We want to add a guide robot to the catalogue for museums, science centres, universities and showrooms. It's a humanlike female android on a self-charging wheeled base: it greets people, talks, gestures and leads them round. Plan on 100 a year. Face and hands should look and feel like skin close up, and the rest can be a costume. The catalogue will promise 37 driven axes across waist, arms, hands, neck and face. Each hand should hold 0.5 kg at arm's length. Keep the eyes between 1.4 and 1.8 m so it can face a standing visitor, and the whole robot within 600 mm wide, 800 mm long, 1.9 m tall and 95 kg.

It works indoors in the dry, on hard floors and ramps up to 1 in 12, at 1 m/s or better, and has to turn between exhibits. It runs on 24 V for 8 hours. Our existing dock stays: two 10 A contacts 80 mm apart, 135 mm above the floor, with an infrared beacon midway between them at 165 mm. Going forwards, it must stop before a stair edge and when it touches someone. It needs an emergency stop on the robot. If the power goes, it must not roll down a ramp, fold at the waist or drop an arm on a child. One person should be able to take the battery out without dismantling the figure.

We have a machine shop, a sheet-metal and welding bay, printers, a plastics and silicone room and a paint booth. Outside firms do castings, mouldings, stampings, extrusions, gears, composites and circuit boards for us, and we buy in motors and electronics. Send me a layout with the weak points written down.

The designer's answer:

**What has to stay upright**

A tall figure on a narrow base is first a question of weight. I plan for 84 kg, or 824 N, with as much of it as possible near the floor. Walking legs would put motors high up and use axes that the brief wants elsewhere, so the legs are rigid. The 37 axes divide into 3 in the waist, 11 in each arm with its hand, and 12 in neck and face.

Two drive wheels at mid-length turn the base on the spot within a circle of roughly 0.75 m. Drive wheels at the front would swing the tail through more than a metre. The price of the middle position is castors at both ends, which can lift the drive wheels where a ramp begins. With castor contacts up to 222 mm fore and aft, a 1 in 12 kink moves a wheel by 222²/444/12 = 9.3 mm. Each hub motor therefore sits on a sprung trailing arm with 15 mm of droop and 12 mm of bump, loaded to about 205 N.

On the ramp the robot needs 824/12 = 69 N. Two 165 mm wheels at 6 N m give 2 × 6/0.0825 = 145 N. Their spring-applied brakes are also rated at 6 N m, so they hold the ramp with the power off and stop the robot from 1.2 m/s in 84 × 1.2²/(2 × 145) = 0.42 m.

Two 8 mm steel plates, joined by eight turned pillars, form the base. Aluminium would be lighter, but weight so near the floor is useful. The battery, navigation computer and wheel driver lie between the plates.

**A skeleton inside slim legs**

Two 40 × 3 steel tubes, one in each leg, are welded to a foot plate and a pelvis plate. A single central column would show between the legs. The foot plate stands on four spacers on the upper steel plate, so the formed deck carries none of the figure's weight.

The hardest fore-and-aft push before the robot tips is at most 824 × 0.222/1.4 = 131 N at shoulder height. At the lower shin screw, where the tube is cross-drilled, that gives 62 N m in each tube, or about 27 MPa on a section modulus of 2,270 mm³.

**Bowing without folding**

About 9 kg sits above the waist. In a 20° bow, with both arms loaded and held forward, I estimate 18 N m. A geared joint module that fits the waist gives 18 N m, which leaves nothing to spare, and two of them stacked would lengthen it. I use one such module for yaw only. A crossed roller bearing carries the weight, and four sliding pins pass the torque.

Pitch and roll turn on a steel cross between two bent forks, moved by two self-locking 700 N cylinders. Together they pitch the chest, and against each other they roll it. Upright, their 30 mm lever gives 42 N m. In a full bow it shrinks to 18 mm and 25 N m, still enough. The yaw peak of 40 N m puts about 40/0.056 = 714 N on each fork pin and twists the bent roots, so the forks are S355. That isn't enough yet: beyond the spine's edge the upper fork's 28 × 4 mm web takes 714 × 0.054 = 39 N m, or about 290 MPa, and S355 yields in shear at about 205. The webs must be thicker, or the yaw peak lower.

**Arms, hands and face**

With 0.5 kg in the palm, 480 mm from the shoulder, the payload asks 0.5 × 9.81 × 0.48 = 2.4 N m. The arm's own weight adds an estimated 2.8, and the brakes in arm twist and elbow add 9.81 × (0.04 × 0.07 + 0.03 × 0.17) = 0.08.

| Joint | Needed, N m | Rated, N m |
|---|---|---|
| Shoulder pitch | 5.3 | 18 |
| Shoulder roll | 5.3 | 6 |
| Arm twist | 2.4 | 3.5 |
| Elbow | 2.4 | 2.8 |

A slim shoulder cap limits the roll module to 52 mm in diameter. A ball bearing opposite its output carries the fork's second cheek.

Six worm-gear servos lie in each hand and hold a grip without current. Each finger has one servo. A crossed link curls its outer joint, which saves four motors a hand compared with driving both joints. The outer joint turns about as far as the knuckle, so one finger gives about 0.3/(0.077 + 0.044) = 2.5 N at its tip, and four share the load.

The head stands on a small cross joint with two 120 N cylinders. On an 18 mm lever they give 4.3 N m for a head of about 1 kg. Eight micro servos and a larger jaw servo move eyes, lids, brows, mouth corners and jaw. All but the one that pans the eyes sit on two aluminium plates. The face is one silicone skin 2.5 mm thick, buttoned to the levers by moulded studs and slit at the nape. The gloves are 1.7 mm silicone. Painted hard shells would last longer, but would not feel like skin.

**Making a hundred**

There are dozens of different body shells, and 100 robots a year do not fill a mould for each. They are printed, sanded and painted: ABS for most, and PETG for shins and thighs, because shells that long would warp in ABS. The walls are 3 mm on the body and 2.5 mm on the arms and belly. The chest, pelvis, arm and leg shells part along flat planes, so that they close round a finished frame.

The large base covers are vacuum-formed ABS with 3° of draft, and their screw slots take up shrinkage. Frames are laser-cut and bent where sheet will do, and milled or turned elsewhere. Drives, computers, sensors and battery are bought.

**Power, cables and service**

A 24 V 30 Ah pack holds 720 Wh, or 90 W for 8 hours. Computers, lidar, depth camera, light strip and fan take 15 + 25 + 2 + 2 + 8 + 1 = 53 W, which leaves 37 W for motion and the rest. Each branch has its own fuse. Either of two stop buttons, wired in series, cuts wheels and body, while the computers stay on.

Cables climb inside the leg tubes, where nylon sleeves keep the shell screws off them. Under the turntable each leg's bundle makes three quarters of a slack loop for the waist's ±30°. The arm cable passes through the shoulder module's hollow shaft.

Assembly runs upward: base, welded leg frame, waist, chest frame, neck, arms and head, then the chest and leg shells. For the battery, four screws free the rear door. With the rear stops unscrewed, the pack slides out of its strap.

**Against the brief**

- Size: met. It is 542 mm wide, about 685 mm long over bumper and door, and 1,700 mm tall, with the eyes at 1,602 mm.
- Mass: planned at 84 kg, to be weighed.
- Axes: met, 37.
- Speed, ramp and turning: met by rating on the flat and uphill, with 1.2 m/s, of which the controller allows 1 m/s, 145 N against 69 N, and a turn on the spot. Missed down a ramp, where the stair edge allows only 0.7 m/s: would that do?
- 0.5 kg a hand: met by calculation at the arm's joints, where shoulder roll and elbow have the least to spare, 0.7 and 0.4 N m. The grip through the glove is to be tested.
- Skin: silicone on face and hands; its look and feel are to be tested.
- Talking and leading: speakers, microphones, lidar and depth camera are drawn. The software isn't shown, and must be tested among visitors.
- 24 V: met. Eight hours: to be tested, since it depends on how much the robot gestures. The twelve spring-applied brakes also draw current while released. At 3 W each they would take 36 of the 37 W, so their draw must be worked out first.
- Dock: met. The contacts and receiver lie at the given places, at the rear.
- Stair edge: to be tested. The front sensors see the floor 510 mm ahead of the castors. At 1.2 m/s that would leave 0.09 m, or about 78 ms, for reaction on the brakes alone. Down a 1 in 12 ramp they would need 84 × 1.2²/(2 × 76) = 0.80 m. The controller therefore caps the speed at 1 m/s, which leaves 0.51 − 84/(2 × 145) = 0.22 m, and at 0.7 m/s downhill, which leaves 0.24 m. All this needs a grip of 73/(205 − 63) = 0.51, since braking forwards takes 73 × 82.5/95 = 63 N off each drive wheel. Grip must be measured on polished floors, and the caps lowered if it is less.
- Touch: missed at the corners and above the bumper. The switch covers the middle 410 mm of the front, and on the brakes alone the robot still rolls 0.29 m after contact at 1 m/s, so it must slow down near people. The bumper's ends are too slim for the ribbon and must deepen, so that it can run on round both corners, and the figure's front needs contact strips on the same stop. The hands can reach 0.2 m past the bumper, or 0.3 m in a full bow, and a 0.58 m arm held out sideways reaches 0.14 + 0.58 − 0.27 = 0.45 m past the base, so the controller keeps both arms over the base while the robot drives.
- Emergency stop: met, with two buttons. The head of the one in the base is only 223 mm above the floor, so staff would have to bend or use a foot. The second therefore sits in the pelvis back, at hand height, 1,005 mm up.
- Power loss: the waist holds, and so do the wheels while both press on the floor; once a bar joins the wheel arms, one lifted wheel calls for stronger brakes and is to be tested. The shoulder brakes' torque isn't specified yet, and must be at least 5.3 N m each. Without brakes in arm twist and elbow a raised forearm would sink, so both have spring-applied ones, which hold 3.5 and 2.8 N m against 2.4.
- Battery: to be tested. Only the door, two stops and the pack's two plugs come off, but the leads of the door's charging contacts and dock receiver cross the opening. The door must move 154 + 136 = 290 mm aside, so they get 0.35 m of slack, tied over the power board.

The weakness that worries me most is a sideways push. With the castors swivelled inward, the sprung drive wheel on the far side helps to lift the robot, so (824 × 0.106 + 205 × 0.094 − 205 × 0.306)/1.4 = 31 N at shoulder height already raises the far castors. I estimate that twice as much leans it some 7°, until the other drive wheel's bump stop catches it. It needs a tilt test and staff nearby. A stiff bar must join the wheel arms so that they rise only together, which raises the 31 N to (410 × 0.2 + 414 × 0.106)/1.4 = 90 N but costs grip on uneven floors. The arms have only 0.2 mm of side play on their pivots, so a bar simply bolted between them can pinch them. If the robot with its bar fails the tilt test, the base must widen. Where uneven ground leaves one drive wheel hanging, the other's brake gives only 6/0.0825 = 73 N against the ramp's 69 N. That barely holds the robot and hardly stops it: from 0.7 m/s it would roll 84 × 0.7²/(2 × 4) = 5 m. The hub motors therefore need stronger brakes, and both must be tested on the ramp with one wheel lifted.

Other trade-offs: the wrist turns but does not bend. At full gape the cheeks take an estimated 0.7 of the jaw servo's 0.8 N m. The controller keeps waist pitch and roll within a joint limit, or the cylinders would meet the forks. Nothing is sealed beyond overlapping shells and shielded bearings, so it stays indoors.

The model below lacks the bar between the wheel arms, the bumper's deeper ends with the longer ribbon, and the contact strips on the figure. Next:

1. Work out how the bar can join the wheel arms without pinching them, how deep the bumper's ends must be for the ribbon to bend round both corners, and where the strips can lie on the figure, then add all three. Release waits for them.
2. Work out the speed near people and run the tilt, stair and ramp tests, also before release.
3. Settle the downhill speed with the buyer, also before release, since the brief asks for 1 m/s on ramps.
4. Mend the fork webs and settle the wheel and shoulder brakes, before release too.

design.py (build123d, millimetres) builds the pieces and their assembly, and ends with product, the parts list, where each made piece names the folder of its shop programs. Its other words: bodies: what moves as one, the first standing still; joins: how the copies of a body hold; joints: a tree, each at 0 in the pose drawn; stops: copies that meet at the end of a range; loops: pins that close a linkage; rolls: how it runs on the floor; springs: their two ends; cables: drawn only; order: each copy with the way it comes from, and how far; show: about six seconds of the product at work; along: threaded on before the wire is fixed; yearly: how many are made in a year; spec: the ratings, loads, sizes and flows of such a product; drives: what moves each axis; tools: tool points with their payload. Part 1 of 7:

FILE: design.py
"""Female android guide robot on a self-charging base: 37 driven axes in waist, arms, hands, neck and face, and two driven wheels."""

import math
from bisect import bisect
from collections import Counter, defaultdict
from contextlib import contextmanager
from functools import cache
from itertools import accumulate

from build123d import *


def paired(*points):
    """Each point and its mirror image across the middle."""
    return [(s * u, *rest) for u, *rest in points for s in (1, -1)]


# ---------------------------------------------------------------- general sizes
# The robot faces -y
SIDES = (("left", 1), ("right", -1))
X, Y, Z = Vector(1, 0, 0), Vector(0, 1, 0), Vector(0, 0, 1)
FLOW = -1  # marks a point of an outline that the line flows through; any other third number is a corner's radius
FAIRING, LINING, BURIED = 0.04, 0.15, 0.4  # how far a smooth surface may stray from its sections: outside, inside a shell, and within its wall
SHELL_FACES, SEAT_FACES = (FAIRING, LINING), (BURIED, FAIRING)
WALL = 3  # body shells
LIMB_WALL = 2.5  # arm shells and abdominal bands
SEAM = 0.3  # each shell stops this short of its parting plane
LINE_WIDTH, LINE_DEPTH = 1.6, 0.6  # panel lines
SEAT_DEPTH, INLAY_RISE, INLAY_GAP, GLUE = 1.2, 0.6, 0.35, 0.15  # inlays: depth of the seat, height over the shell, gap all round, bond line
PITCH = {2: 0.4, 2.5: 0.45, 3: 0.5, 4: 0.7, 5: 0.8, 6: 1, 8: 1.25, 12: 1.75}  # ISO coarse threads
CLEARANCE = {2: 2.4, 2.5: 2.9, 3: 3.4, 4: 4.5, 5: 5.5, 6: 6.6, 8: 9}
CAP_HEAD = {2: (3.8, 1.5), 2.5: (4.5, 2), 3: (5.5, 2.5), 4: (7, 3), 5: (8.5, 4), 6: (10, 5), 8: (13, 6)}  # ISO 4762: head, key
BUTTON_HEAD = {2.5: (4.7, 1.4, 1.5), 3: (5.7, 1.65, 2), 4: (7.6, 2.2, 2.5), 5: (9.5, 2.75, 3), 6: (10.5, 3.3, 4)}  # ISO 7380: head, height, key
PAN_HEAD = {2: (4, 1.6), 2.2: (4.2, 1.8), 2.9: (5.5, 2.4), 3.5: (6.6, 2.9)}  # head, height
SUNK_HEAD = 2.24  # ISO 10642: head over thread diameter
PILOT = {2.2: 1.7, 2.9: 2.3, 3.5: 2.7}  # holes for tapping screws in ABS
LEAD_IN = 0.3  # chamfer on seats and shaft ends

# ---------------------------------------------------------------- bought drives
class Module:
    """A round joint module: brushless motor, planetary gear, output bearing, encoder and bus driver in one case. The case's front is z = 0."""

    def __init__(self, name, d, length, flange, rise, pilot, circle, thread, case_circle, rating, grams, bore=0, sockets=(20, 5.5)):
        self.name, self.d, self.length, self.flange, self.rise, self.pilot = name, d, length, flange, rise, pilot
        self.circle, self.thread, self.case_circle, self.rating, self.grams = circle, thread, case_circle, rating, grams
        self.bore, self.sockets = bore, sockets  # hollow shaft; the sockets in and out: degrees to each side of +y, height over the back


LARGE = Module("Large module", 64, 56, 38, 5.5, 16, 26, 4, 56, "hollow shaft, planetary 50:1, 18 N m rated, 40 peak, spring-applied brake", 640, 12)  # waist yaw, shoulder pitch
MEDIUM = Module("Medium module", 52, 44, 30, 1.5, 0, 22, 3, 40, "planetary 48:1, 6 N m rated, 15 peak, spring-applied brake", 380, sockets=(45, 22))  # shoulder roll
SMALL = Module("Small module", 44, 40, 26, 1.5, 8, 18, 3, 28, "planetary 36:1, 3.5 N m rated, 9 peak, spring-applied brake 3.5 N m", 250)  # arm twist, neck yaw
MINI = Module("Wrist servo", 38, 34, 24, 1.5, 8, 17, 3, 22, "steel spur gears 250:1, 1.2 N m rated, 4 peak", 95)  # forearm twist
MODULE_SINK, MODULE_TAP, PILOT_RISE = 4, 7, 2  # how deep the output sits in the case, depth of threads, height of the pilot
ELBOW_SERVO = (17, 16, 14, 54)  # half width along its axis, half depth, length below and above the axis
HORN_D, HORN_RISE, HORN_CIRCLE, HORN_PLAY = 22, 2.5, 14, 0.1  # the fork slips over the horns with this play on each side
ELBOW_HOLES = [(y, z) for y in (-10, 10) for z in (29, 39)]
ELBOW_OUTLET = (0, -6)  # x and z of the socket in its back, which the bracket never sweeps
MICRO = (-16.7, 6.1, 6.1, -15.9, 6.8)  # micro servo: case from and to along x, half width, bottom, top; its ears lie on z = 0
MICRO_EARS, MICRO_HOLES, MICRO_EAR_T = (-21.5, 10.9), [(-19.2, 0), (8.6, 0)], 2.5
MICRO_COLLAR, MICRO_SPLINE, MICRO_TOP = 10.8, 4.8, 13.8
JAW_SERVO, JAW_SERVO_EARS, JAW_SERVO_HOLES = (-27.5, 8, 7.5, -22.5, 6.5), (-34, 14.5), [(-31, 0), (11.5, 0)]  # mini servo, sized like the micro servo
JAW_HORN, JAW_HORN_CIRCLE = (16, 8, 11.3), 11  # diameter, from and to
FINGER_SERVO = (6, 5, 34)  # half thickness, half width along its axis, length above the axis
FINGER_HOLES, FINGER_FLANGE, FLANGE_RISE, HUB_SCREWS = [(0, 15), (0, 27)], 9, 0.4, [(0, 2.5), (0, -2.5)]
WAIST_RAM = (26, 8, 14, 16, 5, 6.8, 0.46)  # servo cylinders: case, rod, ball, height of the ball over the stud's foot, thread in the stud, its depth, the case's share of the length
NECK_RAM = (14, 4, 8, 10, 3, 4.6, 0.72)

# ---------------------------------------------------------------- base
BASE_HALF_WIDTH, BASE_HALF_LENGTH, SIDE_RADIUS, END_RADIUS, CORNER_RADIUS = 271, 329, 900, 520, 160
COVER_WALL, COVER_DRAFT, COVER_ROUND = 3, 3, 7
FLANGE_SLOT, DECK_SLOT = (6, 1.5), (5, 1)  # screw slots in the formed covers: width, travel each way
CHASSIS_Z, UPPER_Z, BASE_PLATE_T, PLATE_INSET = 100, 200, 8, 14
CHASSIS_TOP, UPPER_TOP = CHASSIS_Z + BASE_PLATE_T, UPPER_Z + BASE_PLATE_T
PILLARS, PILLAR_D, PILLAR_THREAD = paired((198, 128), (198, -128), (152, 258), (70, -258)), 20, 15
HULL_TOP, HULL_SEAM, SKIRT_LOW, SKIRT_INSET, FLANGE_INSET = 190, 160, 40, 28, 52
FLANGE_SCREWS = paired((221, 112), (221, -112), (46, 284), (60, -282))
DECK_LOW, DECK_Z, DECK_ROUND = 193, 216, 10
RIDGE_Z, RIDGE_PLAN, RIDGE_RAMP = 256, (224, 314, 140), (0, 110)  # the raised horseshoe: top; half width, half length and corner there; where it rises
RECESS = (169, 203, 103, 8)  # half width, back, corner, draft
DECK_OPENING = (-121, 121, -120, 104, 12)
DECK_SCREWS, RIDGE_SCREWS = paired((186, -183)), paired((186, 178))
RIDGE_WELL, RIDGE_SINK, HATCH_SINK, SINK_DRAFT = 10, 5, 2, 50  # the ridge's screws and the hatch lie in recesses
HATCH_Z, DECK_STANDOFF = DECK_Z - HATCH_SINK, RIDGE_Z - RIDGE_SINK - COVER_WALL - UPPER_TOP
DECK_DISH, DISH_R, DISH_SINK = paired((16, 164)), 11, 4  # the oval dish behind the hatch
HATCH, HATCH_T, HATCH_PLATE_SCREWS = [(147, -131, 16), (147, 120, 40)], 1.5, paired((133, -103), (133, 15))
HATCH_SLOT = (124.5, 129.5, -78, -36, 2.4)
RISER_D = 20  # the foot plate stands on four of these
LIDAR_Y, LIDAR_BODY, LIDAR_HEAD = -265, (32.5, 35, 15), (46, 29)  # half width, half depth, height; diameter, height
LIDAR_SCREWS, HOOD_SCREWS = paired((24, LIDAR_Y + 26), (24, LIDAR_Y - 26)), paired((39.5, -300), (39.5, -218))
HOOD_HALF, HOOD_BACK, HOOD_TOP, VISOR_HALF = 46, -209, 222, 29
VISOR = [(-291, 253), (-291, 256), (-222, 256, 40), (-150, DECK_Z + 1), (-150, UPPER_TOP), (-229, UPPER_TOP), (-229, 240), (-238, 253)]
STOP_AT, STOP_WELL, STOP_FLOOR, STOP_PANEL = (141, -249), 48, 184, 2
FASCIA = [(124, 117, 5), (135, 156, 5)]  # the dark window
FASCIA_LOBE, FASCIA_T = (82, 155, 38), 2
SONARS = paired((82, 155), (151, 137), (237, 144))  # x and z on the front of the side cover
SONAR_FACE, SONAR_D, SONAR_DEEP = 22, 18, 18
REAR_FITTINGS = {"Charging contact": paired((40, 135)), "Dock receiver": [(0, 165)], "Main switch": [(175, 174)], "Sonar": paired((200, 137))}
DOORWAY, DOOR = (-136, 136, 107, 220, 4), (-154, 154, 103, HULL_TOP - 1, 6)  # the battery slides out at the back, where the fuses lie too
DOOR_SCREWS, DOOR_NUT = paired((145, 122), (145, 175)), (6, 10, 5)  # press-in nut: shank, collar and its height
CAMERA, CAMERA_LENSES, CAMERA_SCREWS = (45, -311, -286, 34), [(-28, 130), (0, 130), (28, 130)], paired((22.5, -298))  # half width, front, back, height
STRIP_Z, STRIP_WIDTH, STRIP_T, STRIP_END, LED_COUNT = 108, 6, 2.5, 200, 60  # LEDs in a whole round
LEAD_HOLE, BUMPER_LEAD_Z = 5, 71  # for the leads of the light strip and the bumper's switch
BUMPER_OUT, BUMPER_LOW, BUMPER_WALL = 23, 56, 6
BUMPER_ANVIL, BUMPER_RIBS, RIBBON = 10.5, range(-168, 169, 48), (4, 14, 205)  # the wall behind the ribbon switch, and its ribs; ribbon: thickness, width, half span
BUMPER_SEAM = [(204, -238), (252, -284)]  # of its end caps
BUMPER_PLAN = [(290, -400), (290, -270), (240, -219), (150, -219)]  # its ends, seen from above
BUMPER_CORNER = (276, 154)  # half width and corner of the plan that its front follows
BUMPER_UNDER, BUMPER_OVER = [(0, BUMPER_LOW), (150, BUMPER_LOW + 1), (211, 62), (234, 73), (290, 70)], [(232, 97), (290, 70)]  # seen from the front, each end narrows to a wing
CASTORS, CASTOR_HOLES = paired((136, 192), (136, -192)), paired((30.75, 25.75), (30.75, -25.75))  # top plate 77 x 67, wheel 75 x 25
CASTOR_WHEEL, CASTOR_TRAIL, CASTOR_FORK = 75, 30, 32
WHEEL_D, WHEEL_WIDTH, TRACK, WHEEL_AXLE = 165, 46, 400, 16
WHEEL_SLOT = (174, 229, -88, 88, 8)
ARM_X, ARM_T, PIVOT_Y, PIVOT_BUSH, ARM_TRAVEL = 162, 15, -95, (14, 10, 20), (-9, 7)  # bush: outside, bore, length; droop and bump in degrees: 15 and 12 at the wheel
ARM_NOSE, ARM_TAIL, ARM_BOSS = (20, 5), (135, 6), 15  # droop stop and bump stop: reach from the pivot and radius; radius round the axle
AXLE_KEY, AXLE_THREAD, AXLE_STUB, AXLE_WASHER = (5, 12, 2.3), 12, 20, (24, 13, 2.5)  # DIN 6885: width, length, depth in the hub
ARM_SLOT = (135, -68, 20)  # arm, spring and axle nut rise through the chassis: inner x, front, back
SPRING_Y, SPRING_SEAT, SPRING_D, SPRING_WIRE, SPRING_COILS, SPRING_FREE = -50, 96, 24, 3.5, 12, 89  # 15 N/mm: 205 N on each drive wheel, 155 N at full droop
SPRING_WASHER = (24, 8.4, 2)
SPRING_LOW, SPRING_TOP = SPRING_SEAT + SPRING_WASHER[2], CHASSIS_TOP + 55
BRIDGE_POSTS = [(0, -78), (0, 30)]
PIVOT_BLOCK_T = 20
PIVOT_SCREWS = [(ARM_X - (PIVOT_BUSH[2] + PIVOT_BLOCK_T) / 2, PIVOT_Y + y) for y in (12, -12)]
CHASSIS_CABLE_HOLES, CHASSIS_CABLE_D = [*paired((100, -4)), (0, -255)], 20
BATTERY_X, BATTERY, STRAP_T, STRAP_WIDTH, STRAP_FOOT = -47, (85, 15, 290, 80), 1.5, 40, 18  # half width, front, back, height
STRAP_SCREWS = [(BATTERY_X + s * (BATTERY[0] + 11), (BATTERY[1] + BATTERY[2]) / 2) for s in (1, -1)]
BOXES = {"Navigation computer": ((-98, -172), (124, 110, 45)), "Wheel driver": ((0, -58), (140, 96, 31)),
         "Converter 12 V": ((20, -172), (44, 62, 30)), "Converter 6 V": ((80, -172), (44, 62, 30))}  # centre and size; each has two ears along y
BOX_EAR, SOCKET_ROW = 12, 11
BOX_SOCKETS = {"Navigation computer": ["sonar 6", "sonar 4", "drop 2", "sonar 2", "light", "camera", "lidar", "sonar 1", "drop 1", "sonar 3", "sonar 5",
                                       "sonar 8", "drop 4", "network", "driver", "drop 3", "dock relay", "dock receiver", "sonar 7", "supply"],
               "Wheel driver": ["right", "bus", "bumper", "supply", "left"], "Converter 12 V": ["base", "body", "supply"], "Converter 6 V": ["head", "supply"]}
POWER_BOARD, POWER_BOARD_AT, POWER_BOARD_RISE = (82, 180), (58, 105), 8
BATTERY_STOPS = [(BATTERY_X + x, y) for x, y in paired((35, BATTERY[1] - 5.3), (35, BATTERY[2] + 5.3))]  # pegs that keep it from sliding out of its strap
POWER_TERMINALS = {"battery": (30, 168), "wheels": (22, 70), "body": (55, 74), "charger": (70, 19), "12 V": (53, 130), "6 V": (33, 42), "stop": (25, 10), "dock": (52, 12)}
FUSE_PEG, FUSE_PEG_D = (19, 146.5), 2.4  # locates the fuse holder
POWER_BOARD_HOLES = [(x, y) for x in (5, POWER_BOARD[0] - 5) for y in (5, POWER_BOARD[1] - 5)]
REAR_DROP_SENSORS = paired((70, 255))  # look straight down: it backs only at docking speed
DROP_WINDOWS, DROP_TILT, DROP_SETBACK = paired((108, 134)), 20, 40  # the front pair looks through the fascia at the floor 510 ahead of the castors
DROP_BRACKET, DROP_SEAT, DROP_EAR, DROP_FOOT_SCREWS = (16, 2, 56, 30), 38, 12, [(0, 13), (0, 23)]  # width, thickness, upright, foot; the sensor's place on the upright

# ---------------------------------------------------------------- legs and pelvis
LEG_X, POST_D, POST_WALL = 68, 40, 3
SOLE, ANKLE, KNEE_SEAM, PELVIS_TOP = 226, 375, 700, 1117
FOOT_PLATE = (-122, 122, -134, 80)
FOOT_PLATE_T, FOOT_SCREWS = 8, paired((108, -107), (108, 54))
POST_BORE = 25  # cable holes at both ends of a post
PELVIS_PLATE_Z, PELVIS_PLATE_T = 1072, 8
PELVIS_PLATE = [(40, -54, 20), (100, -30, 16), (100, 30, 16), (40, 54, 20)]
BOOT_ROWS = [(220, -33, 33, -163, 47, 2.7, -80), (233, -35.5, 35.5, -166, 50, 2.7, -80), (247, -35, 35, -160, 50, 2.7, -76), (261, -34, 34, -139, 48, 2.6, -62), (273, -33, 33, -106, 45, 2.5, -42),
             (288, -32, 32, -72, 41, 2.4, -20), (305, -31, 31, -50, 38, 2.4, -7), (330, -30.5, 30.5, -37, 35, 2.4, -1), (355, -30, 30, -33, 34, 2.4), (382, -29, 29, -31, 33, 2.4)]
BOOT_STRAP = [[(-125, 296), (-55, 272), (-30, 238)], [(-110, 306), (-45, 281), (-18, 240)]]  # its two edges, seen from the side
BOOT_POST_SCREW, BOOT_SEAM_SCREWS = (0, 262), [(-25, 352), (-125, 243)]
LEG_ROWS = [(365, 38, 98, -33, 35, 2.4), (412, 36.5, 100, -34, 37, 2.4), (461, 34, 104.5, -36, 43, 2.4), (509, 29, 110.5, -39, 52, 2.4), (557, 25, 116, -42, 59, 2.4), (605, 23.5, 121.5, -44, 61, 2.4),
            (652, 22.5, 117, -46, 54, 2.4), (699, 20.5, 113.5, -49, 48, 2.4), (745, 21, 113.5, -50, 48, 2.4), (791, 22, 116, -53, 52, 2.4), (837, 20.5, 123, -57, 58, 2.4), (882, 15, 130, -61, 64, 2.4),
            (920, 12, 136.5, -63, 70, 2.4), (971, 12, 142, -66, 78, 2.4), (1015, 12, 140, -68, 82, 2.4), (1060, 12, 132, -69, 80, 2.4)]
SHIN_SCREWS, THIGH_SCREWS = (455, 660), (745, 885)  # heights; they enter from behind and pass through the post
SHELL_BOSS, SCREW_WELL, SHELL_HOLE, LEG_SCREW_SEAT, LEG_SCREW = 12, 7.5, 4, 24, 55
POST_SLEEVE = (7, 4.2, 39)  # nylon sleeves keep these screws off the cables in the posts
SHIN_OUTER = [(130, 655), (115, 644, FLOW), (97, 620, FLOW), (77, 582, FLOW), (61, 535, FLOW), (55, 486, FLOW), (60, 443, FLOW), (75, 411, FLOW), (92, 396, FLOW), (130, 392)]
SHIN_INNER = [(12, 676), (26, 654, FLOW), (39, 626, FLOW), (44, 594, FLOW), (40, 550, FLOW), (34, 511), (12, 505)]
KNEE_SHIELD = [(91, 792, 3), (107, 750, 10), (107, 676, 10), (82, 645, 6), (54, 645, 6), (28, 675, 10), (28, 750, 10), (43, 792, 3)]
KNEE_PLATE = [(85, 773, 2), (98, 752, 6), (98, 693, 6), (84, 665, 2), (54, 665, 2), (38, 692, 6), (38, 751, 6), (49, 773, 2)]
SHIELD_RISE = 2.6
THIGH_LINE = [(67, 1000), (50, 953), (38, 919), (24, 886), (14, 855), (13, 823), (22, 794)]  # angle round the leg, z
THIGH_SLOTS = [[(33, 866), (33, 858), (52, 841), (52, 849)], [(32, 843), (32, 836), (48, 820), (48, 827)]]
SLOT_Y, SLOT_SLANT = -48, 35  # they are cut square to the wall
THIGH_TAB, THIGH_STUD = (57, 75, 818, 831, 3), (65, 811)
GROIN = [(15, 923), (39, 929, FLOW), (62, 940, FLOW), (84, 959, FLOW), (99, 981, FLOW), (108, 1004, FLOW), (112, 1036)]  # where pelvis and thigh meet
CROTCH = (15, 970, 6)
POST_WINDOW = (69.5, 950, 39, 30, 22)  # cut square to the groin's wall: x, z, slant, half length, half width
PELVIS_ROWS = [(z, -w, w, front, back, n) for z, w, front, back, n in
               [(912, 135.5, -62.5, 69, 3.2), (971, 142, -66, 78, 3.2), (1015, 140, -68, 82, 3.2), (1060, 132, -70, 80, 3), (1090, 126, -73, 75, 2.7), (1125, 116, -77, 71, 2.4)]]
HIP_CREST = 0.545  # share of the hips' half width at which the front of the thigh lies
HIP_LINE = [(73, 1066), (110, 1041)]
PELVIS_HATCH = [(97, 1125), (73, 1066), (65, 1058), (-65, 1058), (-73, 1066), (-97, 1125)]
PELVIS_INSERT = [(90, 1122), (69, 1122), (62, 1095), (83, 1095)]
HIP_DISC = [(150, 1078), (131, 1071, FLOW), (126, 1052, FLOW), (129, 1026, FLOW), (137, 1005, FLOW), (150, 996)]
HATCH_SCREWS = paired((62, 1066))
GRILLE = [(50, 968), (58, 965), (56, 954), (49, 959), (41, 962), (42, 953), (49, 948), (35, 957), (33, 948), (40, 944)]
GRILLE_HOLE, SPEAKER_AT, SPEAKER_D, SPEAKER_T, SPEAKER_Y = 4.4, (45, 957), 28, 5, -42
PELVIS_BLOCK, PELVIS_SCREWS, PELVIS_SEAT = (36, 48, 1060), paired((42, 42), (42, -42)), 61  # near y, far y, underside; its screws; seat of the shell screws
WAIST_OPENING = 132
REAR_STOP, REAR_STOP_FACE, REAR_STOP_SEAT = (0, 1005), 82.5, (36, 30.5, 70.5)  # the second stop button: x and z; y of its panel; the seat's outside, bore and root

# ---------------------------------------------------------------- waist and chest
RING = (35, 66, 95, 15)  # crossed roller ring: bore, rollers' circle, outside, width
RING_INNER_CIRCLE, RING_OUTER_CIRCLE, RING_SINK = 45, 83, 4.4
SEAT_D, SEAT_BOSS, SEAT_FLOOR, REGISTER = 99, 70, 2, 3  # the ring seat: flange, boss, floor under the ring, depth of both registers
RING_Z = PELVIS_PLATE_Z + PELVIS_PLATE_T + SEAT_FLOOR
TABLE_Z, TABLE_T = 1118, 6  # the turntable's edge is the dark waist seam
TABLE_TOP = TABLE_Z + TABLE_T
TABLE_OUTLINE = [(52, -73, 110), (111, -36, 56), (111, 34, 56), (52, 68, 110)]
TABLE_CABLE_HOLES, TABLE_CABLE_D = paired((46, -24)), 24
LOOP_AT, LOOP_R, LOOP_Z = (73, 20), 21, (1095, 1101, 1104, 1106, 1107, 1107, 1107)  # the cables' loop under the turntable: centre, radius, height every 45 degrees
HUB_D, HUB_FLOAT, DRIVE_PIN = 58, 0.5, (5, 25, 9, 4)  # the hub's axial room; shoulder screws: shoulder, its length, head, its height
HUB_LOW = PELVIS_PLATE_Z + LARGE.rise + HUB_FLOAT
HUB_SEAT = HUB_LOW + DRIVE_PIN[1] - 2 * HUB_FLOAT
WAIST_Z, FORK_HEIGHT, FORK_INSIDE, FORK_T, FORK_WIDTH, FORK_BEND = 1180, 56, 52, 4, 28, 7.5
FORK_TAPER, FORK_EYE = 28, 10  # the cheeks narrow from this height to this radius about the pin, where the rams lean past them
FORK_SCREWS, FORK_WASHER = paired((7.5, 7.5), (7.5, -7.5)), (10, 5.3, 1)
CROSS_ARM, TRUNNION, TRUNNION_LENGTH, BUSH_D, BUSH_FLANGE = 18, 8, 20, 10, 1
CROSS_SHIM, PRESS = (14, 8.1, 0.5), 0.02  # DIN 988 shims, chosen from 0.2 to 0.8 to suit each fork; dowels' seats are reamed this much under size
FORK_DOWELS, FORK_DOWEL = [(0, 10), (0, -10)], (3, 8)
WAIST_RAMS = paired((45, 30))
SHOULDER_X, SHOULDER_Z, SHOULDER_HOLE = 140, 1414, 67
BEAM_Z, BEAM_T, BEAM_INSIDE, BEAM_HALF = 1372, 4, 196, 34
BEAM_SCREWS, BEAM_CABLE_HOLES, BEAM_CABLE_D = paired((34, 6), (34, -6), (64, 6), (64, -6)), paired((28, 26)), 16
BODY_BOARD, BODY_BOARD_AT, BODY_BOARD_RISE, BODY_BOARD_HOLES = (120, 30), (-60, 39), 5, [(4.5, 15), (115.5, 15)]  # it lies on the beam's rear tab
BODY_BOARD_SCREWS = [(BODY_BOARD_AT[0] + u, BODY_BOARD_AT[1] + v) for u, v in BODY_BOARD_HOLES]
BODY_OUTLETS = {name: (15 + 10.1 * k, 20.5 if name == "supply" else 9.5) for k, name in
                enumerate(["right arm", "right waist ram", "right neck ram", "bus", "neck yaw", "waist yaw", "supply", "left neck ram", "left waist ram", "left arm"])}
WAIST_RAM_LENGTH = BEAM_Z - TABLE_TOP - 2 * WAIST_RAM[3]
SPINE_HALF = 12.5
SPINE = [(15, WAIST_Z + FORK_HEIGHT), (15, 1266, 30), (72, 1338, 12), (72, BEAM_Z), (26, BEAM_Z), (26, 1362, 6)]
CHEST_SCREWS, CHEST_SEAT = [*paired((62, 1350)), (0, 1296)], 22
COMPUTER, COMPUTER_SCREWS, COMPUTER_GAP = (50, 1306, 1366, 36), paired((42, 1328)), 5  # half width, bottom, top, depth; the air's way out between its fins and the spine
COMPUTER_BACK = -SPINE_HALF - COMPUTER_GAP
COMPUTER_SOCKET_Y = COMPUTER_BACK - COMPUTER[3] + 9
COMPUTER_SOCKETS = {lead: (x, level) for level, row in ((COMPUTER[1], {"right speaker": -42, "supply": -27, "network": -12, "fan": 18, "left speaker": 36}),
                                                        (COMPUTER[2], {"bus": -36, "right eye": -18, "microphones": 0, "left eye": 18, "face": 36})) for lead, x in row.items()}
FAN_AT, FAN_SIZE, FAN_T, FAN_SCREWS = (0, 1331), 40, 10, [(16, 1347), (-16, 1315)]
ABDOMEN_ROWS = [(z, -w, w, front, back, 2.4) for z, w, front, back in [(1108, 112, -75, 69), (1150, 106, -72.5, 67), (1172, 102, -71, 65), (1210, 93, -68, 64), (1226, 89.5, -68, 69),
                (1236, 87, -68, 67), (1245, 83.5, -67.6, 60), (1253, 78, -67, 50), (1261, 71, -66.6, 38), (1270, 63, -66, 22)]]  # under the chest it closes in a dome about the waist's cross, which the hem never leaves
BAND_EDGES = [[(0, 1124.6), (20, 1125.4), (42, 1127), (90, 1127.5), (135, 1126), (180, 1125)],  # by the angle round the body: the lower edge of each band, then the top of the last
              [(0, 1158), (10, 1161), (20, 1171), (31, 1182), (42, 1178), (56, 1171), (90, 1172), (135, 1170), (180, 1166)],
              [(0, 1193), (14, 1199), (27, 1211), (37, 1216), (52, 1210), (90, 1209), (135, 1206), (180, 1203)],
              [(0, 1260), (28, 1259), (54, 1240), (66, 1241), (90, 1247), (112, 1248), (136, 1245.5), (160, 1252), (180, 1255)]]
BAND_LIP = [(-12, 3.6, 4.8), (0, 4.8, 4.8), (3.5, 6.5, 4.7), (8, 4.8, 4), (14, 2.6, 2.5), (22, 0.9, 0.9), (32, 0, 0), (90, 0, 0)]  # height over the edge; flare outside, inside
BAND_LAP, BAND_POSTS, BAND_STACK = 4, paired((68, -28)), (TABLE_TOP, 1178, 1217, 1228)
BAND_ROD = 120
BAND_TRIMS = [[(0, 1132, FLOW), (36, 1133, FLOW), (67, 1139), (60, 1151), (46, 1147), (43, 1139), (22, 1137, FLOW), (0, 1136.4, FLOW)],
              [(0, 1166, FLOW), (20, 1169, FLOW), (38, 1180, FLOW), (58, 1191), (53, 1201), (46, 1196), (44, 1189), (33, 1181, FLOW), (18, 1173, FLOW), (0, 1170.4, FLOW)],
              [(0, 1200, FLOW), (25, 1205, FLOW), (45, 1218), (41, 1222), (24, 1209.4, FLOW), (0, 1204.4, FLOW)]]
BELLY_PANEL = [(33, 1260), (50, 1245), (42, 1240), (36, 1227), (32, 1227), (29, 1237)]
BAND_LINES = [[(39, 1157), (43, 1141), (76, 1142)], [(36, 1206), (39, 1192), (48, 1186), (72, 1184)], [(29, 1229), (33, 1224), (77, 1221)]]  # angle round the body, z
BAND_DOTS = [(69, 1157), (59, 1206), (45, 1229)]
CHEST_ROWS = [(z, -w, w, front, back, n) for z, w, front, back, n in
              [(1220, 93, -77, 75, 2.4), (1240, 94, -77, 75, 2.4), (1273, 101, -78, 76, 2.4), (1294, 105, -78, 78, 2.5), (1320, 108.5, -77, 80, 2.6), (1380, 110.5, -75, 82, 2.9), (1420, 110, -66, 76, 3.3),
               (1444, 108.5, -55, 66, 3.3), (1456, 105, -49, 60, 2.9), (1463, 91, -47, 58, 2.4), (1471, 68, -45, 56, 2.1), (1481, 57, -41, 53, 2), (1502, 43, -35, 50, 2)]]
BUST = (52, 1340, 54, 60, 78, 32)  # centre x and z, radius across, below and above, height
CHEST_EDGE = [(0, 1259), (15, 1259), (25, 1251), (35, 1239), (46, 1232), (61, 1232), (80, 1237), (120, 1238), (180, 1238)]
YOKE_EDGE = [(0, 1442), (10, 1444), (18, 1449), (27, 1455), (40, 1451), (62, 1445), (90, 1443), (135, 1440), (180, 1436)]
COLLAR_TOP = 1499
COLLAR_NOTCH = [(3, 1455), (9, 1466), (23, 1473), (23, 1483), (36, 1491), (44, 1500), (44, 1510)]
COLLAR_INSERT = [(36, 1478), (47, 1464), (34, 1455, FLOW), (18, 1450), (18, 1459, FLOW), (24, 1469, FLOW)]
CHEST_VENT, VENT_HOLES = [(97, 1418, 1), (58, 1447, 2), (21, 1425, 1)], [(58, 1439), (51, 1434), (65, 1434), (44, 1429), (58, 1429), (72, 1428), (37, 1427), (79, 1424), (65, 1425)]
BREAST_PLATE = [(0, 1391), (9, 1395, FLOW), (27, 1405, FLOW), (49, 1411, FLOW), (70, 1411, FLOW), (88, 1406, FLOW), (101, 1396), (96, 1388), (94, 1377), (70, 1381, FLOW), (48, 1377, FLOW),
                (30, 1367, FLOW), (17, 1351, FLOW), (12, 1337), (6, 1337), (4, 1348)]
CHEST_SEAT_DEPTH, CHEST_INLAY_RISE, CHEST_INLAY_GAP = 0.7, 1, 0.45
STERNUM = [(3, 1346), (6, 1331), (20, 1304), (9, 1304), (6, 1313, 3)]
SIDE_SLASH, SLASH_WIDTH = [(47, 1286), (55, 1294), (65, 1301)], 7  # angle round the body, z
CHEST_LINE = [(4, 1303), (9, 1295), (18, 1289), (23, 1278), (37, 1274), (45, 1266), (60, 1253)]
CHEST_BADGES = [[(14, 1418), (0, 1406), (-14, 1418)], [(11, 1422), (0, 1438), (-11, 1422)]]
MICROPHONES, MIC_BAR, MIC_SCREWS = paired((16, 1423), (48, 1420)), (54, 1414, 1429, -53), paired((32, 1421))  # half width, bottom, top, y
BACK_VENTS, DUCT_WALL = [(-19, 19, z, z + 5, 2.4) for z in range(1312, 1350, 8)], 2  # a duct leads the air from them to the fan
NECK_Y, NECK_Z = 8, 1545  # the neck's cross joint
NECK_PLATE_Z, NECK_PLATE_T = BEAM_Z + BEAM_T + SMALL.length + SMALL.rise, 4
NECK_RAMS = paired((13, NECK_Y + 18))
HEAD_BASE_Z, HEAD_BASE_T = 1561, 6
NECK_RAM_LENGTH = HEAD_BASE_Z - NECK_PLATE_Z - NECK_PLATE_T - 2 * NECK_RAM[3]
NECK_POST_SCREWS = paired((15, 0))
NECK_CROSS, NECK_CHEEK, NECK_PIN, NECK_FOOT = 7, 11, 4, 6  # half size of the cross and over the cheeks, pin, height of the post's foot
NECK_ROWS = [(1440, 43, -41, 44), (1458, 43, -39.5, 44), (1472, 40, -34.5, 43.5), (1490, 36.5, -30, 42.5), (1508, 34.5, -29, 42), (1530, 35, -30, 43.5), (1550, 35, -30, 45), (1575, 30, -30, 40)]  # z, half width, front, back
NECK_HEM = 1448  # the skin hangs loose inside the collar, so that the head can turn and nod
SKIN_T = 2.5

# ---------------------------------------------------------------- arms: z along the arm from the shoulder's centre, +x outward on the left arm
ARM_SPREAD = 8  # degrees out from the body
LINK_T, LINK_HALF, LINK_DISC, LINK_BEND = 4, 20, 50, 7.5
LINK_X = BEAM_INSIDE / 2 + LARGE.rise - SHOULDER_X
ROLL_BACK, IDLER = MEDIUM.length / 2, (6, 13, 5)  # idler bearing 686: bore, outside, width
IDLER_SEAT = IDLER[1] - 0.015  # N7
ROLL_FORK = (-MEDIUM.length / 2 - MEDIUM.rise, ROLL_BACK + LINK_T + 1, 16, -52)  # inside from and to, half width, underside
CAP_ROWS, CAP_SCREW, CAP_GAP = [(-22.5, 28.6, 21.5), (3, 30, 25), (28.5, 28.2, 22.5)], (0, 21), 0.8  # y, radius, height where it meets the chest
CAP_FLANGE, CAP_SKIRT = (65, -33, -30.4, -18), -8  # the flange fills the chest's hole: diameter, from and to, lower edge; the cap's outer edge
CAP_RELIEF = 2  # round the flange the barrel's corners stand back by this, where they swing past the chest
TWIST_Z = ROLL_FORK[3] - SMALL.length - SMALL.rise
TWIST_SEAM = -95
DELTOID_ROWS = [(-102, -33.5, 29, -35, 35, 2.4), (-80, -33.5, 31, -37, 37, 2.5), (-55, -32, 34, -38.5, 40, 2.7), (-25, -30, 35.5, -38.5, 43, 3.1), (-9, -29, 35.2, -38, 44, 3.3), (-2, -28.8, 33.8, -38, 44, 3.3),
                (4, -28.6, 30.6, -38, 44, 3.3), (12, -26.8, 27.6, -37.4, 43.4, 3.2), (20, -22, 22.4, -34.8, 40.6, 3), (26, -15, 15, -28.6, 34.4, 2.8), (29.4, -6, 6, -17, 21, 2.6)]
DELTOID_EDGE = [(0, -73), (33, -77), (55, -82), (86, -71), (111, -53), (118, -50), (125, -53), (146, -69), (180, -72)]  # by the angle from the outer side
DELTOID_WINDOW = [(-50, -29), (0, -29), (0, -4), (50, -4), (50, 50), (-50, 50)]  # the cap shows here, between the two plates
DELTOID_SCREW, DELTOID_SEAT, DELTOID_RISE, DELTOID_SEAM = (0, -37), 4, 0.6, 0.9  # the seam takes up the scatter of the bent fork
ELBOW_Z, ELBOW_DROP, WRIST_T = -218, 27.5, 2.5  # the elbow's axis; from there to the underside of its bracket
HUMERUS_T, HUMERUS_HALF, HUMERUS_END, HUMERUS_SCREWS = 3, 15, ELBOW_Z + 24, [(0, -116), (0, -156)]
UPPER_ARM_ROWS = [(-236, -27, 29, -28, 30, 2.3), (-210, -30, 32, -31, 33, 2.3), (-183, -32, 33.5, -33, 34, 2.3), (-145, -34.5, 31.5, -34, 35, 2.3), (-88, -35, 29.5, -35, 35, 2.3)]
UPPER_ARM_SIDE = [(-45, TWIST_SEAM - 2 * SEAM), (-45, -190), (-14, -213, 20), (10, -226.5, 30), (45, -226.5), (45, TWIST_SEAM - 2 * SEAM)]
ELBOW_ARCH = (-23, 23, -260, -176, 17)
UPPER_ARM_LINE = [(-73, -107), (-26, -113), (-7, -131), (0, -152), (19, -168), (70, -175)]  # angle round the arm, z
UPPER_ARM_SCREWS, SEAM_WELL, WELL_LIP = [(-25, -104), (-24, -166), (26, -135)], 4.8, 0.8
FOREARM_TWIST_Z = ELBOW_Z - ELBOW_DROP - MINI.length - MINI.rise
SPAR_X, SPAR_HALF, SPAR_END, SPAR_SCREWS, TANG_SCREWS = 10.5, 12, -392, [(0, -298), (0, -356)], [(0, -370), (0, -385)]
SPAR_FLANGE, SPAR_ROOT, SPAR_TIP = 6, 8, 4.5  # thicknesses
HAND_BOARD, HAND_BOARD_Z, HAND_BOARD_RISE, HAND_BOARD_HOLES = (34, 46), -350, 5, [(17, 3.5), (17, 42.5)]  # it lies on the spar
HAND_BOARD_SCREWS = [(0, HAND_BOARD_Z + v) for _, v in HAND_BOARD_HOLES]
HAND_INLET, HAND_OUTLETS = (6.5, 42), [(u, v) for u in (6, 28) for v in (3.5, 9, 14.5)]
FOREARM_ROWS = [(-420, -19.5, 20.5, -21, 21, 2), (-400, -21, 22, -22.5, 22.5, 2.1), (-365, -24, 25, -26, 26, 2.2), (-335, -26.5, 27, -28, 29, 2.3), (-312, -28, 30.5, -30, 31, 2.3),
                (-290, -30.5, 32.5, -31, 32, 2.3), (-262, -29.5, 34, -31, 32, 2.3)]
FOREARM_SIDE = [(-40, -269), (-40, -402), (-17, -402, 4), (-11, -413, 4), (11, -413, 4), (17, -402, 4), (40, -402), (40, -269)]
FOREARM_LINE = [(74, -300), (30, -303), (27, -320), (21, -340), (-1, -362), (-78, -372)]
FOREARM_SCREWS = [(-24, -279), (-17, -380), (22, -325)]
# hands: the back lies toward +x and the thumb toward -y
GLOVE_T, CUFF_TOP, CUFF = 1.7, -395, (-16.5, 17.5, -19, 19, 2)
HAND_ROWS = [(-479, -9, 15.5, -56.5, 38, 4), (-463, -10.5, 16, -51, 38, 3.6), (-448, -13, 16.5, -43.5, 36, 3), (-434, -15, 17, -32, 30, 2.7), (-420, -16, 17.5, -22, 22, 2.3),
             *((CUFF_TOP + up, *CUFF) for up in (-10, 0, 10))]  # from the thumb's root up to the cuff
PALM_ROWS = [(-502, -8.5, 14, -37.4, 36.5, 4.2), (-491, -8, 15, -36.2, 38, 4.6)]  # from the knuckles up to the thumb's web
THENAR_DROP, KNUCKLE_ARCH = (-14, -52, 12), (-9, 0.003)  # from and to which y the thumb's root falls toward the palm, and how far; y of the arch's crown, its rise per mm squared
PALM_MOUNDS = [(-26, -452, 15, 20, 4), (24, -458, 12, 24, 2.5), (0, -474, 13, 16, -1)]  # y, z, half width, half height, rise
PALM_T, KNUCKLE_X, KNUCKLE_RISE, FINGER_PITCH = 2, 2.5, 1.4, 16.5
PALM_PLATE = [(9, -362, 4), (9, -420, 10), (19, -432, 10), (32.5, -460, 8), (32.5, -482, 4), (26, -495, 4), (8, -502, 4), (-18, -503, 4), (-31, -500.5, 1), (-31, -489, 2), (-25.5, -485, 3), (-25, -466, 10), (-9, -432, 10), (-9, -362, 4)]
FINGERS = [(name, FINGER_PITCH * k - 27.5, *rest) for k, (name, *rest) in
           enumerate([("index", -497, "ring", 1), ("middle", -500, "middle", 2), ("ring", -498, "ring", 5), ("little", -491, "little", 8)])]  # name, y, knuckle z, size, degrees of curl at rest
TIP_LENGTH = {"middle": 44, "ring": 40, "little": 30}  # from the middle joint to the end of the glove
FINGER_ROOT = [(15, 8.6, 7.3, 4.5), (22, 7.8, 7.1, 2.4), (28, 7.7, 7.1, 1)]  # from the knuckle, half thickness, half width; how far the hand's edge stands out beside the little finger
FINGER_END = [(0.04, 8.3, 7.5), (0.26, 7, 6.7), (0.48, 6.6, 6.7), (0.68, 5.8, 6.1), (0.86, 5.3, 5.7), (0.97, 3, 3.4)]  # share of the tip's length, half thickness, half width
NAIL, NAIL_CAMBER, NAIL_SLOPE = (8.5, 4.2, 5, 0.5), 0.09, 7  # its middle from the finger's end, half width, half length, rise
BONE_T, BONE_GAP, BONE_HUB, BONE_EYE, HUB_TURN, FINGER_PIN = 1.5, 0.1, 5.2, 2.3, 30, 2
SERVO_Y = BONE_GAP + BONE_T + FLANGE_RISE + FINGER_SERVO[1]
MIDDLE_JOINT, TIP_PIN, TIP_REST = (2, -33), (-3.8, -3.2), 6  # (x, z) from the knuckle; the link's pin from the middle joint; degrees by which the open finger is bent
LINK_ANCHOR, LUG_Y, LUG_TAB = (2, -5.4), -1.8, (0, 5)  # the link's pin on the palm, from the knuckle; the lug's face; its tab in the palm plate
TIP_BACK, TIP_HALF, TIP_SLOT = 3, 4, (1.9, 8)  # the tip's back from the middle joint, its half width; half width and depth of its slot
FINGER_TRAVEL, THUMB_RANGE = 80, (-55, 25)  # the thumb rests nearly closed; it pinches against the index finger or the palm
SWING_AT, SWING_REST, THUMB_ARM_T = (KNUCKLE_X, -12, -438), 20, 2
SWING_ARM_Z = SWING_AT[2] - FINGER_SERVO[1] - FLANGE_RISE
THUMB_REACH, THUMB_Z, THUMB_SLANT, THUMB_REST, THUMB_JOINT = 35, -480, 28, -6, (2, -19)  # its knuckle; degrees by which its servo and its bone lean; where its tip is pinned on
THUMB_ROWS = [(11, 4, 9, 10.5), (18, 2, 8, 8.6), (24, 1, 8.4, 8.6), (33, 1, 6.8, 7.8), (43, 1, 6, 7), (48, 1, 3.4, 4.2)]  # from its knuckle, shift toward the servo, half thickness, half width

# ---------------------------------------------------------------- head
HEAD_ROWS = [(z, -w, w, front, back, n, mid) for z, w, front, back, n, mid in  # under the chin it runs on as a core inside the neck
             [(1440, 22, -17, 27, 2, 5), (1470, 22, -17, 27, 2, 5), (1501, 20, -18, 27, 2, 3), (1513, 21.5, -28, 28, 1.8, 1), (1517.5, 25, -45, 29, 1.8, 0), (1521, 29, -59.5, 31, 1.85, 0), (1527, 34.5, -65.5, 34, 1.95, 0),
              (1537, 42, -67.5, 40, 2.1, 0), (1552, 50.5, -68.5, 52, 2.3, 0), (1572, 56, -68.5, 66, 2.55, 2), (1600, 59, -68, 75, 2.8, 2), (1625, 59.5, -69.5, 78, 2.7, 2), (1650, 56, -65, 74, 2.6, 3),
              (1670, 45, -53, 62, 2.4, 4), (1683, 26, -30, 39, 2, 4), (1688, 4, -1, 9, 2, 4)]]
JAW_BLEND, NAPE, NAPE_SLIT = 7, 1558, 1  # the fillet between jaw and neck; the skin is open above the nape, and slit below it by so many degrees a side
FACE_BACK, FACE_TOP = [(46, NAPE), (46, 1580), (20, 1620), (20, 1700)], 1685  # where it ends under the wig
NOSE = [(1558, 0, 8), (1563.5, 0.4, 8), (1567, 4.5, 8), (1570, 12.5, 8.6), (1574.5, 16.5, 9.2), (1581, 14.2, 8.8), (1591, 8.6, 8), (1602, 3.6, 7.4), (1612, 1.6, 9), (1626, 0, 11)]  # z, height, half width
NOSE_WING = (9.4, 1572.5, 5, 5.4, 8)
FACE_MOUNDS = [(6.4, 1567.8, 2.6, 1.5, -2.8), (33, 1577, 16, 14, 5.4), (27, 1563, 8, 9, 1.8), (0, 1530, 13, 8, 1.5), (27, 1620, 18, 6, 1.5), (23.5, 1555, 3, 3.4, -1.6), (0, 1542, 12, 3, -0.4),
               (0, 1556, 19, 11, 1.2), (3.6, 1562, 1.8, 3.4, 0.5), (30, 1608.4, 10, 2, 0.9), (30, 1594.6, 9, 2.6, 1), (15, 1605, 5, 7, -0.9)]  # on each side: x, z, half width, half height, rise
MOUTH_Z, MOUTH_HALF, MOUTH_SMILE = 1554, 21.5, 0.8  # the corners lie so much higher
LIPS = [(3, 3.3, 16, 4.2), (-4.2, 4.6, 14.5, 5)]  # upper and lower lip: height over the mouth, half height, half width, rise
MOUTH_GAP = [(0, 0.7), (6, 0.9), (13, 0.6), (MOUTH_HALF, 0.5)]  # x, half height
TEETH, TOOTH_T, TOOTH_HEIGHT = (0, 6, 11, 15), 2.5, 6  # x of the gaps between them
MOUTH_ARCH, MOUTH_WALL, MOUTH_BACK = (-63.5, 48), 2, -40  # front and radius of the teeth
PALATE_LEDGE = (11, -52)  # half width and back of the skull's ledge that the palate hangs on
EYE_X, EYE_Y, EYE_Z, EYE_R = 29.5, -48, 1602, 12.5
EYE_OPENING = [(17.5, 1599.4), (22, 1604.6, FLOW), (30, 1607.2, FLOW), (37, 1606, FLOW), (42, 1603), (37, 1598.6, FLOW), (29, 1597.2, FLOW), (22, 1598, FLOW)]
EYEBROW = [(13.5, 1619.4), (24, 1621.6, FLOW), (35, 1622, FLOW), (45, 1618), (36, 1624.6, FLOW), (24, 1625, FLOW), (15, 1622.4)]
EYELASHES = [(18.4, 1601.8), (22, 1605, FLOW), (30, 1607.5, FLOW), (37, 1606.3, FLOW), (42.4, 1603.2), (45, 1604), (37.4, 1607.7, FLOW), (30, 1608.9, FLOW), (21.6, 1606, FLOW)]
EAR_AT, EAR_FLARE, EAR_BOWL = (53, 2), 52, (13, 1583, -4.6)  # root, degrees out from the cheek; the floor of the bowl
EAR_OUTLINE = [(6, 1594, 0), (13, 1600, 0), (23, 1607, 0), (30, 1603, 0), (31, 1592, 0), (27.5, 1581, 0), (22, 1571, 0.3), (15.5, 1563, 1), (7, 1560, 1), (-2, 1564, 1), (1, 1577, 0.8), (2, 1586, 0.3)]  # out, z, share of lobe
EAR_BACK = [(0.66, -8), (0.98, -3.4), (1.04, 1)]  # rings from the root to the rim: share of the outline, height
EAR_FOLDS, EAR_LOBE = [(0.9, 3.6), (0.8, 2), (0.8, -1.2), (0.68, -1.2), (0.58, 2.4), (0.44, 1), (0.38, -4)], 2.4  # and on over the rim, its groove and the inner ridge into the bowl; height of the lobe
HEAD_CENTRE, HAIR_TILT = (0, 4, 1612), 18  # the strands run back to a knot that lies this many degrees above the level
HAIRLINE = [(0, 118), (18, 116), (34, 112), (46, 112), (60, 114), (76, 111), (88, 106), (97, 99), (100, 88), (102, 73), (110, 68), (122, 70), (140, 76), (160, 76), (180, 75)]  # by the angle round the knot from the top: degrees from the knot
HAIR_THICK = [(0, 9), (30, 8.5), (60, 12), (85, 17), (105, 14), (130, 8), (180, 6)]
STRANDS, STRAND_DEPTH = 36, 0.45
TAIL_ROWS = [(z, -w, w, front, back, 2.4, (front + back) / 2) for z, w, front, back in
             [(1462, 30, 78, 90), (1474, 47, 71, 96), (1495, 51.5, 67, 99), (1540, 49, 64, 102), (1580, 40, 76, 107), (1615, 27, 79.5, 108), (1640, 21, 76, 103), (1655, 14, 73, 92), (1662, 6, 71, 79)]]
LID_AXLE, LID_HUB, BRIDGE_HALF = (3, 16), 9.5, 6.1  # the dowel; where the lid's hub begins
LID_GAP, LID_T, LID_FROM, LID_TO = 0.5, 1.3, 20, 100  # degrees above the line of sight
SKULL_T, SKULL_LOW, SKULL_WINDOW, SKULL_SCREWS = 2, 1563, (48, 1586, 1635), [(47.5, 1574), (12, 1660)]
PLATE_X, PLATE_T = 22, 2  # inner faces of the two head plates
HEAD_PLATE = [(-46, 1561, 3), (52, 1561, 6), (56, 1600, 20), (55, 1644, 10), (24, 1667, 20), (-20, 1664, 20), (-46, 1652, 6), (-46, 1623, 2), (-22, 1623, 2), (-22, 1580, 2), (-46, 1580, 2)]
HEAD_BASE, HEAD_BASE_SCREWS, HEAD_CABLE_HOLE, HEAD_CABLE_D = (-3, 38), [(3, 1564), (33, 1564)], (-2.5, 27), 12
HEAD_SPACERS = [(-6, 1659), (34, 1650)]
CAMERA_SEAT = -5  # from the eye's centre
BRIDGE_SCREWS = [(-41, 1630), (-31, 1630)]
FACE_SERVOS = {"brow": ((-27, 1645), 1), "lid": ((-8, 1625), 1), "mouth": ((-21, 1570), -1)}  # axis (y, z), and whether its case lies behind or in front of it
JAW_AXIS, TILT_AXIS, JAW_SPACER, JAW_SEAT = (8, 1578), (12, 1604), 11, 6.97  # the seat is reamed for a 683 bearing
LEVER_IN, LEVER_OUT, LINK_GAP, FACE_LINK_T = 35.3, 39.3, 0.25, 1.5
LID_CRANK, TILT_CRANK, PAN_CRANK, PAN_Y = (16.5, 124), (16, 234), 14, -28  # length, degrees above the line of sight
CRADLE_SEAT, TONGUE_Z, TAIL_LOW, TAIL_TOP = 1589.4, 1598.5, 1600.7, 1604.7  # the eyes' tails and the tie bar pass under the lids' levers in every gaze
EYE_LEAD = (3, -3)  # x and z of the camera's lead, from the eye's centre
BROW_PAD, MOUTH_PAD = (20, 1622, 1630), (18, 1550, 1559)  # inner x, from and to
BROW_RELIEF = (34, 1624)  # inner x and top of the step in the pad that the lid's lever passes in a frown
BROW_SETBACK = (1, -36)  # depth and rear end of the step in the lever's outer face, which the lid's link passes in a frown

SKIN_STUDS = {"brow": [(26, 1626)], "mouth": [(26, 1554.5)], "jaw": [(8, 1537)], "skull": [(6, 1570), (26, 1579), (14, 1642)]}  # (x, z) on each side: they button the skin to what moves it and holds it
STUD_D, STUD_NECK, STUD_BARB, STUD_TIP = 3, 3.5, 4.2, 2
CHIN = (26, 1527, 1544)  # half width, from and to
FACE_BOARD, FACE_BOARD_AT, FACE_BOARD_RISE, FACE_BOARD_HOLES = (34, 50), (51, 1590), 5, [(3.5, 3.5), (30.5, 46.5)]  # it lies inside the left plate
FACE_BOARD_SCREWS = [(FACE_BOARD_AT[0] - u, FACE_BOARD_AT[1] + v) for u, v in FACE_BOARD_HOLES]
FACE_HEADERS = [(27, 8 + 3.81 * k) for k in range(9)]  # one for each servo
FACE_INLET, FACE_BUS = (17.5, 44.5), (4.5, 17)


# ---------------------------------------------------------------- outlines and features
def sin(degrees):
    return math.sin(math.radians(degrees))


def cos(degrees):
    return math.cos(math.radians(degrees))


def ring_of(diameter, count=4, start=45):
    """Points on a pitch circle."""
    return [(diameter / 2 * cos(start + 360 * k / count), diameter / 2 * sin(start + 360 * k / count)) for k in range(count)]


def symmetric(half):
    """A whole outline from its +u half."""
    return [*half, *((-u, *rest) for u, *rest in reversed(half) if u)]


def flipped(points):
    return [(-u, *rest) for u, *rest in points]


def shifted(points, gap, closed=True):
    """The points moved sideways by gap, to the right of their run."""
    out, count = [], len(points)
    for k, p in enumerate(points):
        pairs = [(points[k - 1], p), (p, points[(k + 1) % count])][(not closed and k == 0):(1 if not closed and k == count - 1 else 2)]
        normals = [Vector(b[1] - a[1], a[0] - b[0]).normalized() for a, b in pairs]
        way = (normals[0] + normals[-1]).normalized()
        way *= gap / max(way.dot(normals[0]), 0.3)
        out.append((p[0] + way.X, p[1] + way.Y, *p[2:]))
    return out


def figure(points, grow=0):
    """A face from corners (u, v), rounded corners (u, v, radius) and points that it flows through (u, v, FLOW)."""
    points = list(points)
    if sum(a[0] * b[1] - a[1] * b[0] for a, b in zip(points, points[1:] + points[:1])) < 0:
        points.reverse()
    if grow:
        points = shifted(points, grow)
    corners = [k for k, p in enumerate(points) if p[2:] != (FLOW,)]
    if not corners:
        return Face(Wire([Edge.make_spline([Vector(p[:2]) for p in points], periodic=True)]))
    points = points[corners[0]:] + points[:corners[0]]
    edges, run, first = [], [], None
    for k, p in enumerate(points):
        here = enter = leave = Vector(p[:2])
        if p[2:] == (FLOW,):
            run.append(here)
            continue
        if p[2:] and p[2]:
            back, on = ((Vector(q[:2]) - here).normalized() for q in (points[k - 1], points[(k + 1) % len(points)]))
            half = back.get_angle(on) / 2
            enter, leave = (here + way * p[2] * cos(half) / sin(half) for way in (back, on))
            edges.append(Edge.make_three_point_arc(enter, here + (back + on).normalized() * p[2] * (1 / sin(half) - 1), leave))
        if run:
            edges += joining([*run, enter])
        run, first = [leave], enter if first is None else first
    return Face(Wire(edges + joining([*run, first])))


def joining(run):
    if len(run) > 2:
        return [Edge.make_spline(run)]
    return [Edge.make_line(*run)] if (run[1] - run[0]).length > 1e-5 else []


def stroke(points, width=LINE_WIDTH):
    """A line of even width along the points."""
    return figure(shifted(points, width / 2, False) + shifted(points, -width / 2, False)[::-1])


def disc(centre, diameter):
    return Face(Wire.make_circle(diameter / 2, Plane((*centre, 0))))


def oblong(u0, u1, v0, v1, radius=0):
    return figure([(u0, v0, radius), (u1, v0, radius), (u1, v1, radius), (u0, v1, radius)])


def lever(a, b, radius_a, radius_b):
    """Two round ends and the tangents between them."""
    a, b = Vector(a), Vector(b)
    along, lean = (b - a).normalized(), math.degrees(math.acos((radius_a - radius_b) / (b - a).length))
    left, right = along.rotate(Axis.Z, lean), along.rotate(Axis.Z, -lean)
    return Face(Wire([Edge.make_three_point_arc(a + left * radius_a, a - along * radius_a, a + right * radius_a), Edge.make_line(a + right * radius_a, b + right * radius_b),
                      Edge.make_three_point_arc(b + right * radius_b, b + along * radius_b, b + left * radius_b), Edge.make_line(b + left * radius_b, a + left * radius_a)]))


def across(axis, level):
    """The sketch plane square to an axis: (y, z) on x, (x, z) on y, (x, y) on z."""
    return {"x": Plane.YZ.offset(level), "y": Plane.XZ.offset(-level), "z": Plane.XY.offset(level)}[axis]


def pad(faces, axis, start, end, mode=Mode.ADD):
    """Extrudes sketches along an axis between two levels."""
    faces = faces if isinstance(faces, list) else [faces]
    return extrude([across(axis, min(start, end)) * face for face in faces], abs(end - start), dir={"x": X, "y": Y, "z": Z}[axis], mode=mode)


def pocket(faces, axis, start, end):
    pad(faces, axis, start, end, Mode.SUBTRACT)


def pegs(centres, diameter, axis, start, end):
    pad([disc(c, diameter) for c in centres], axis, start, end)


def holes(centres, diameter, axis, start, end):
    pocket([disc(c, diameter) for c in centres], axis, start, end)
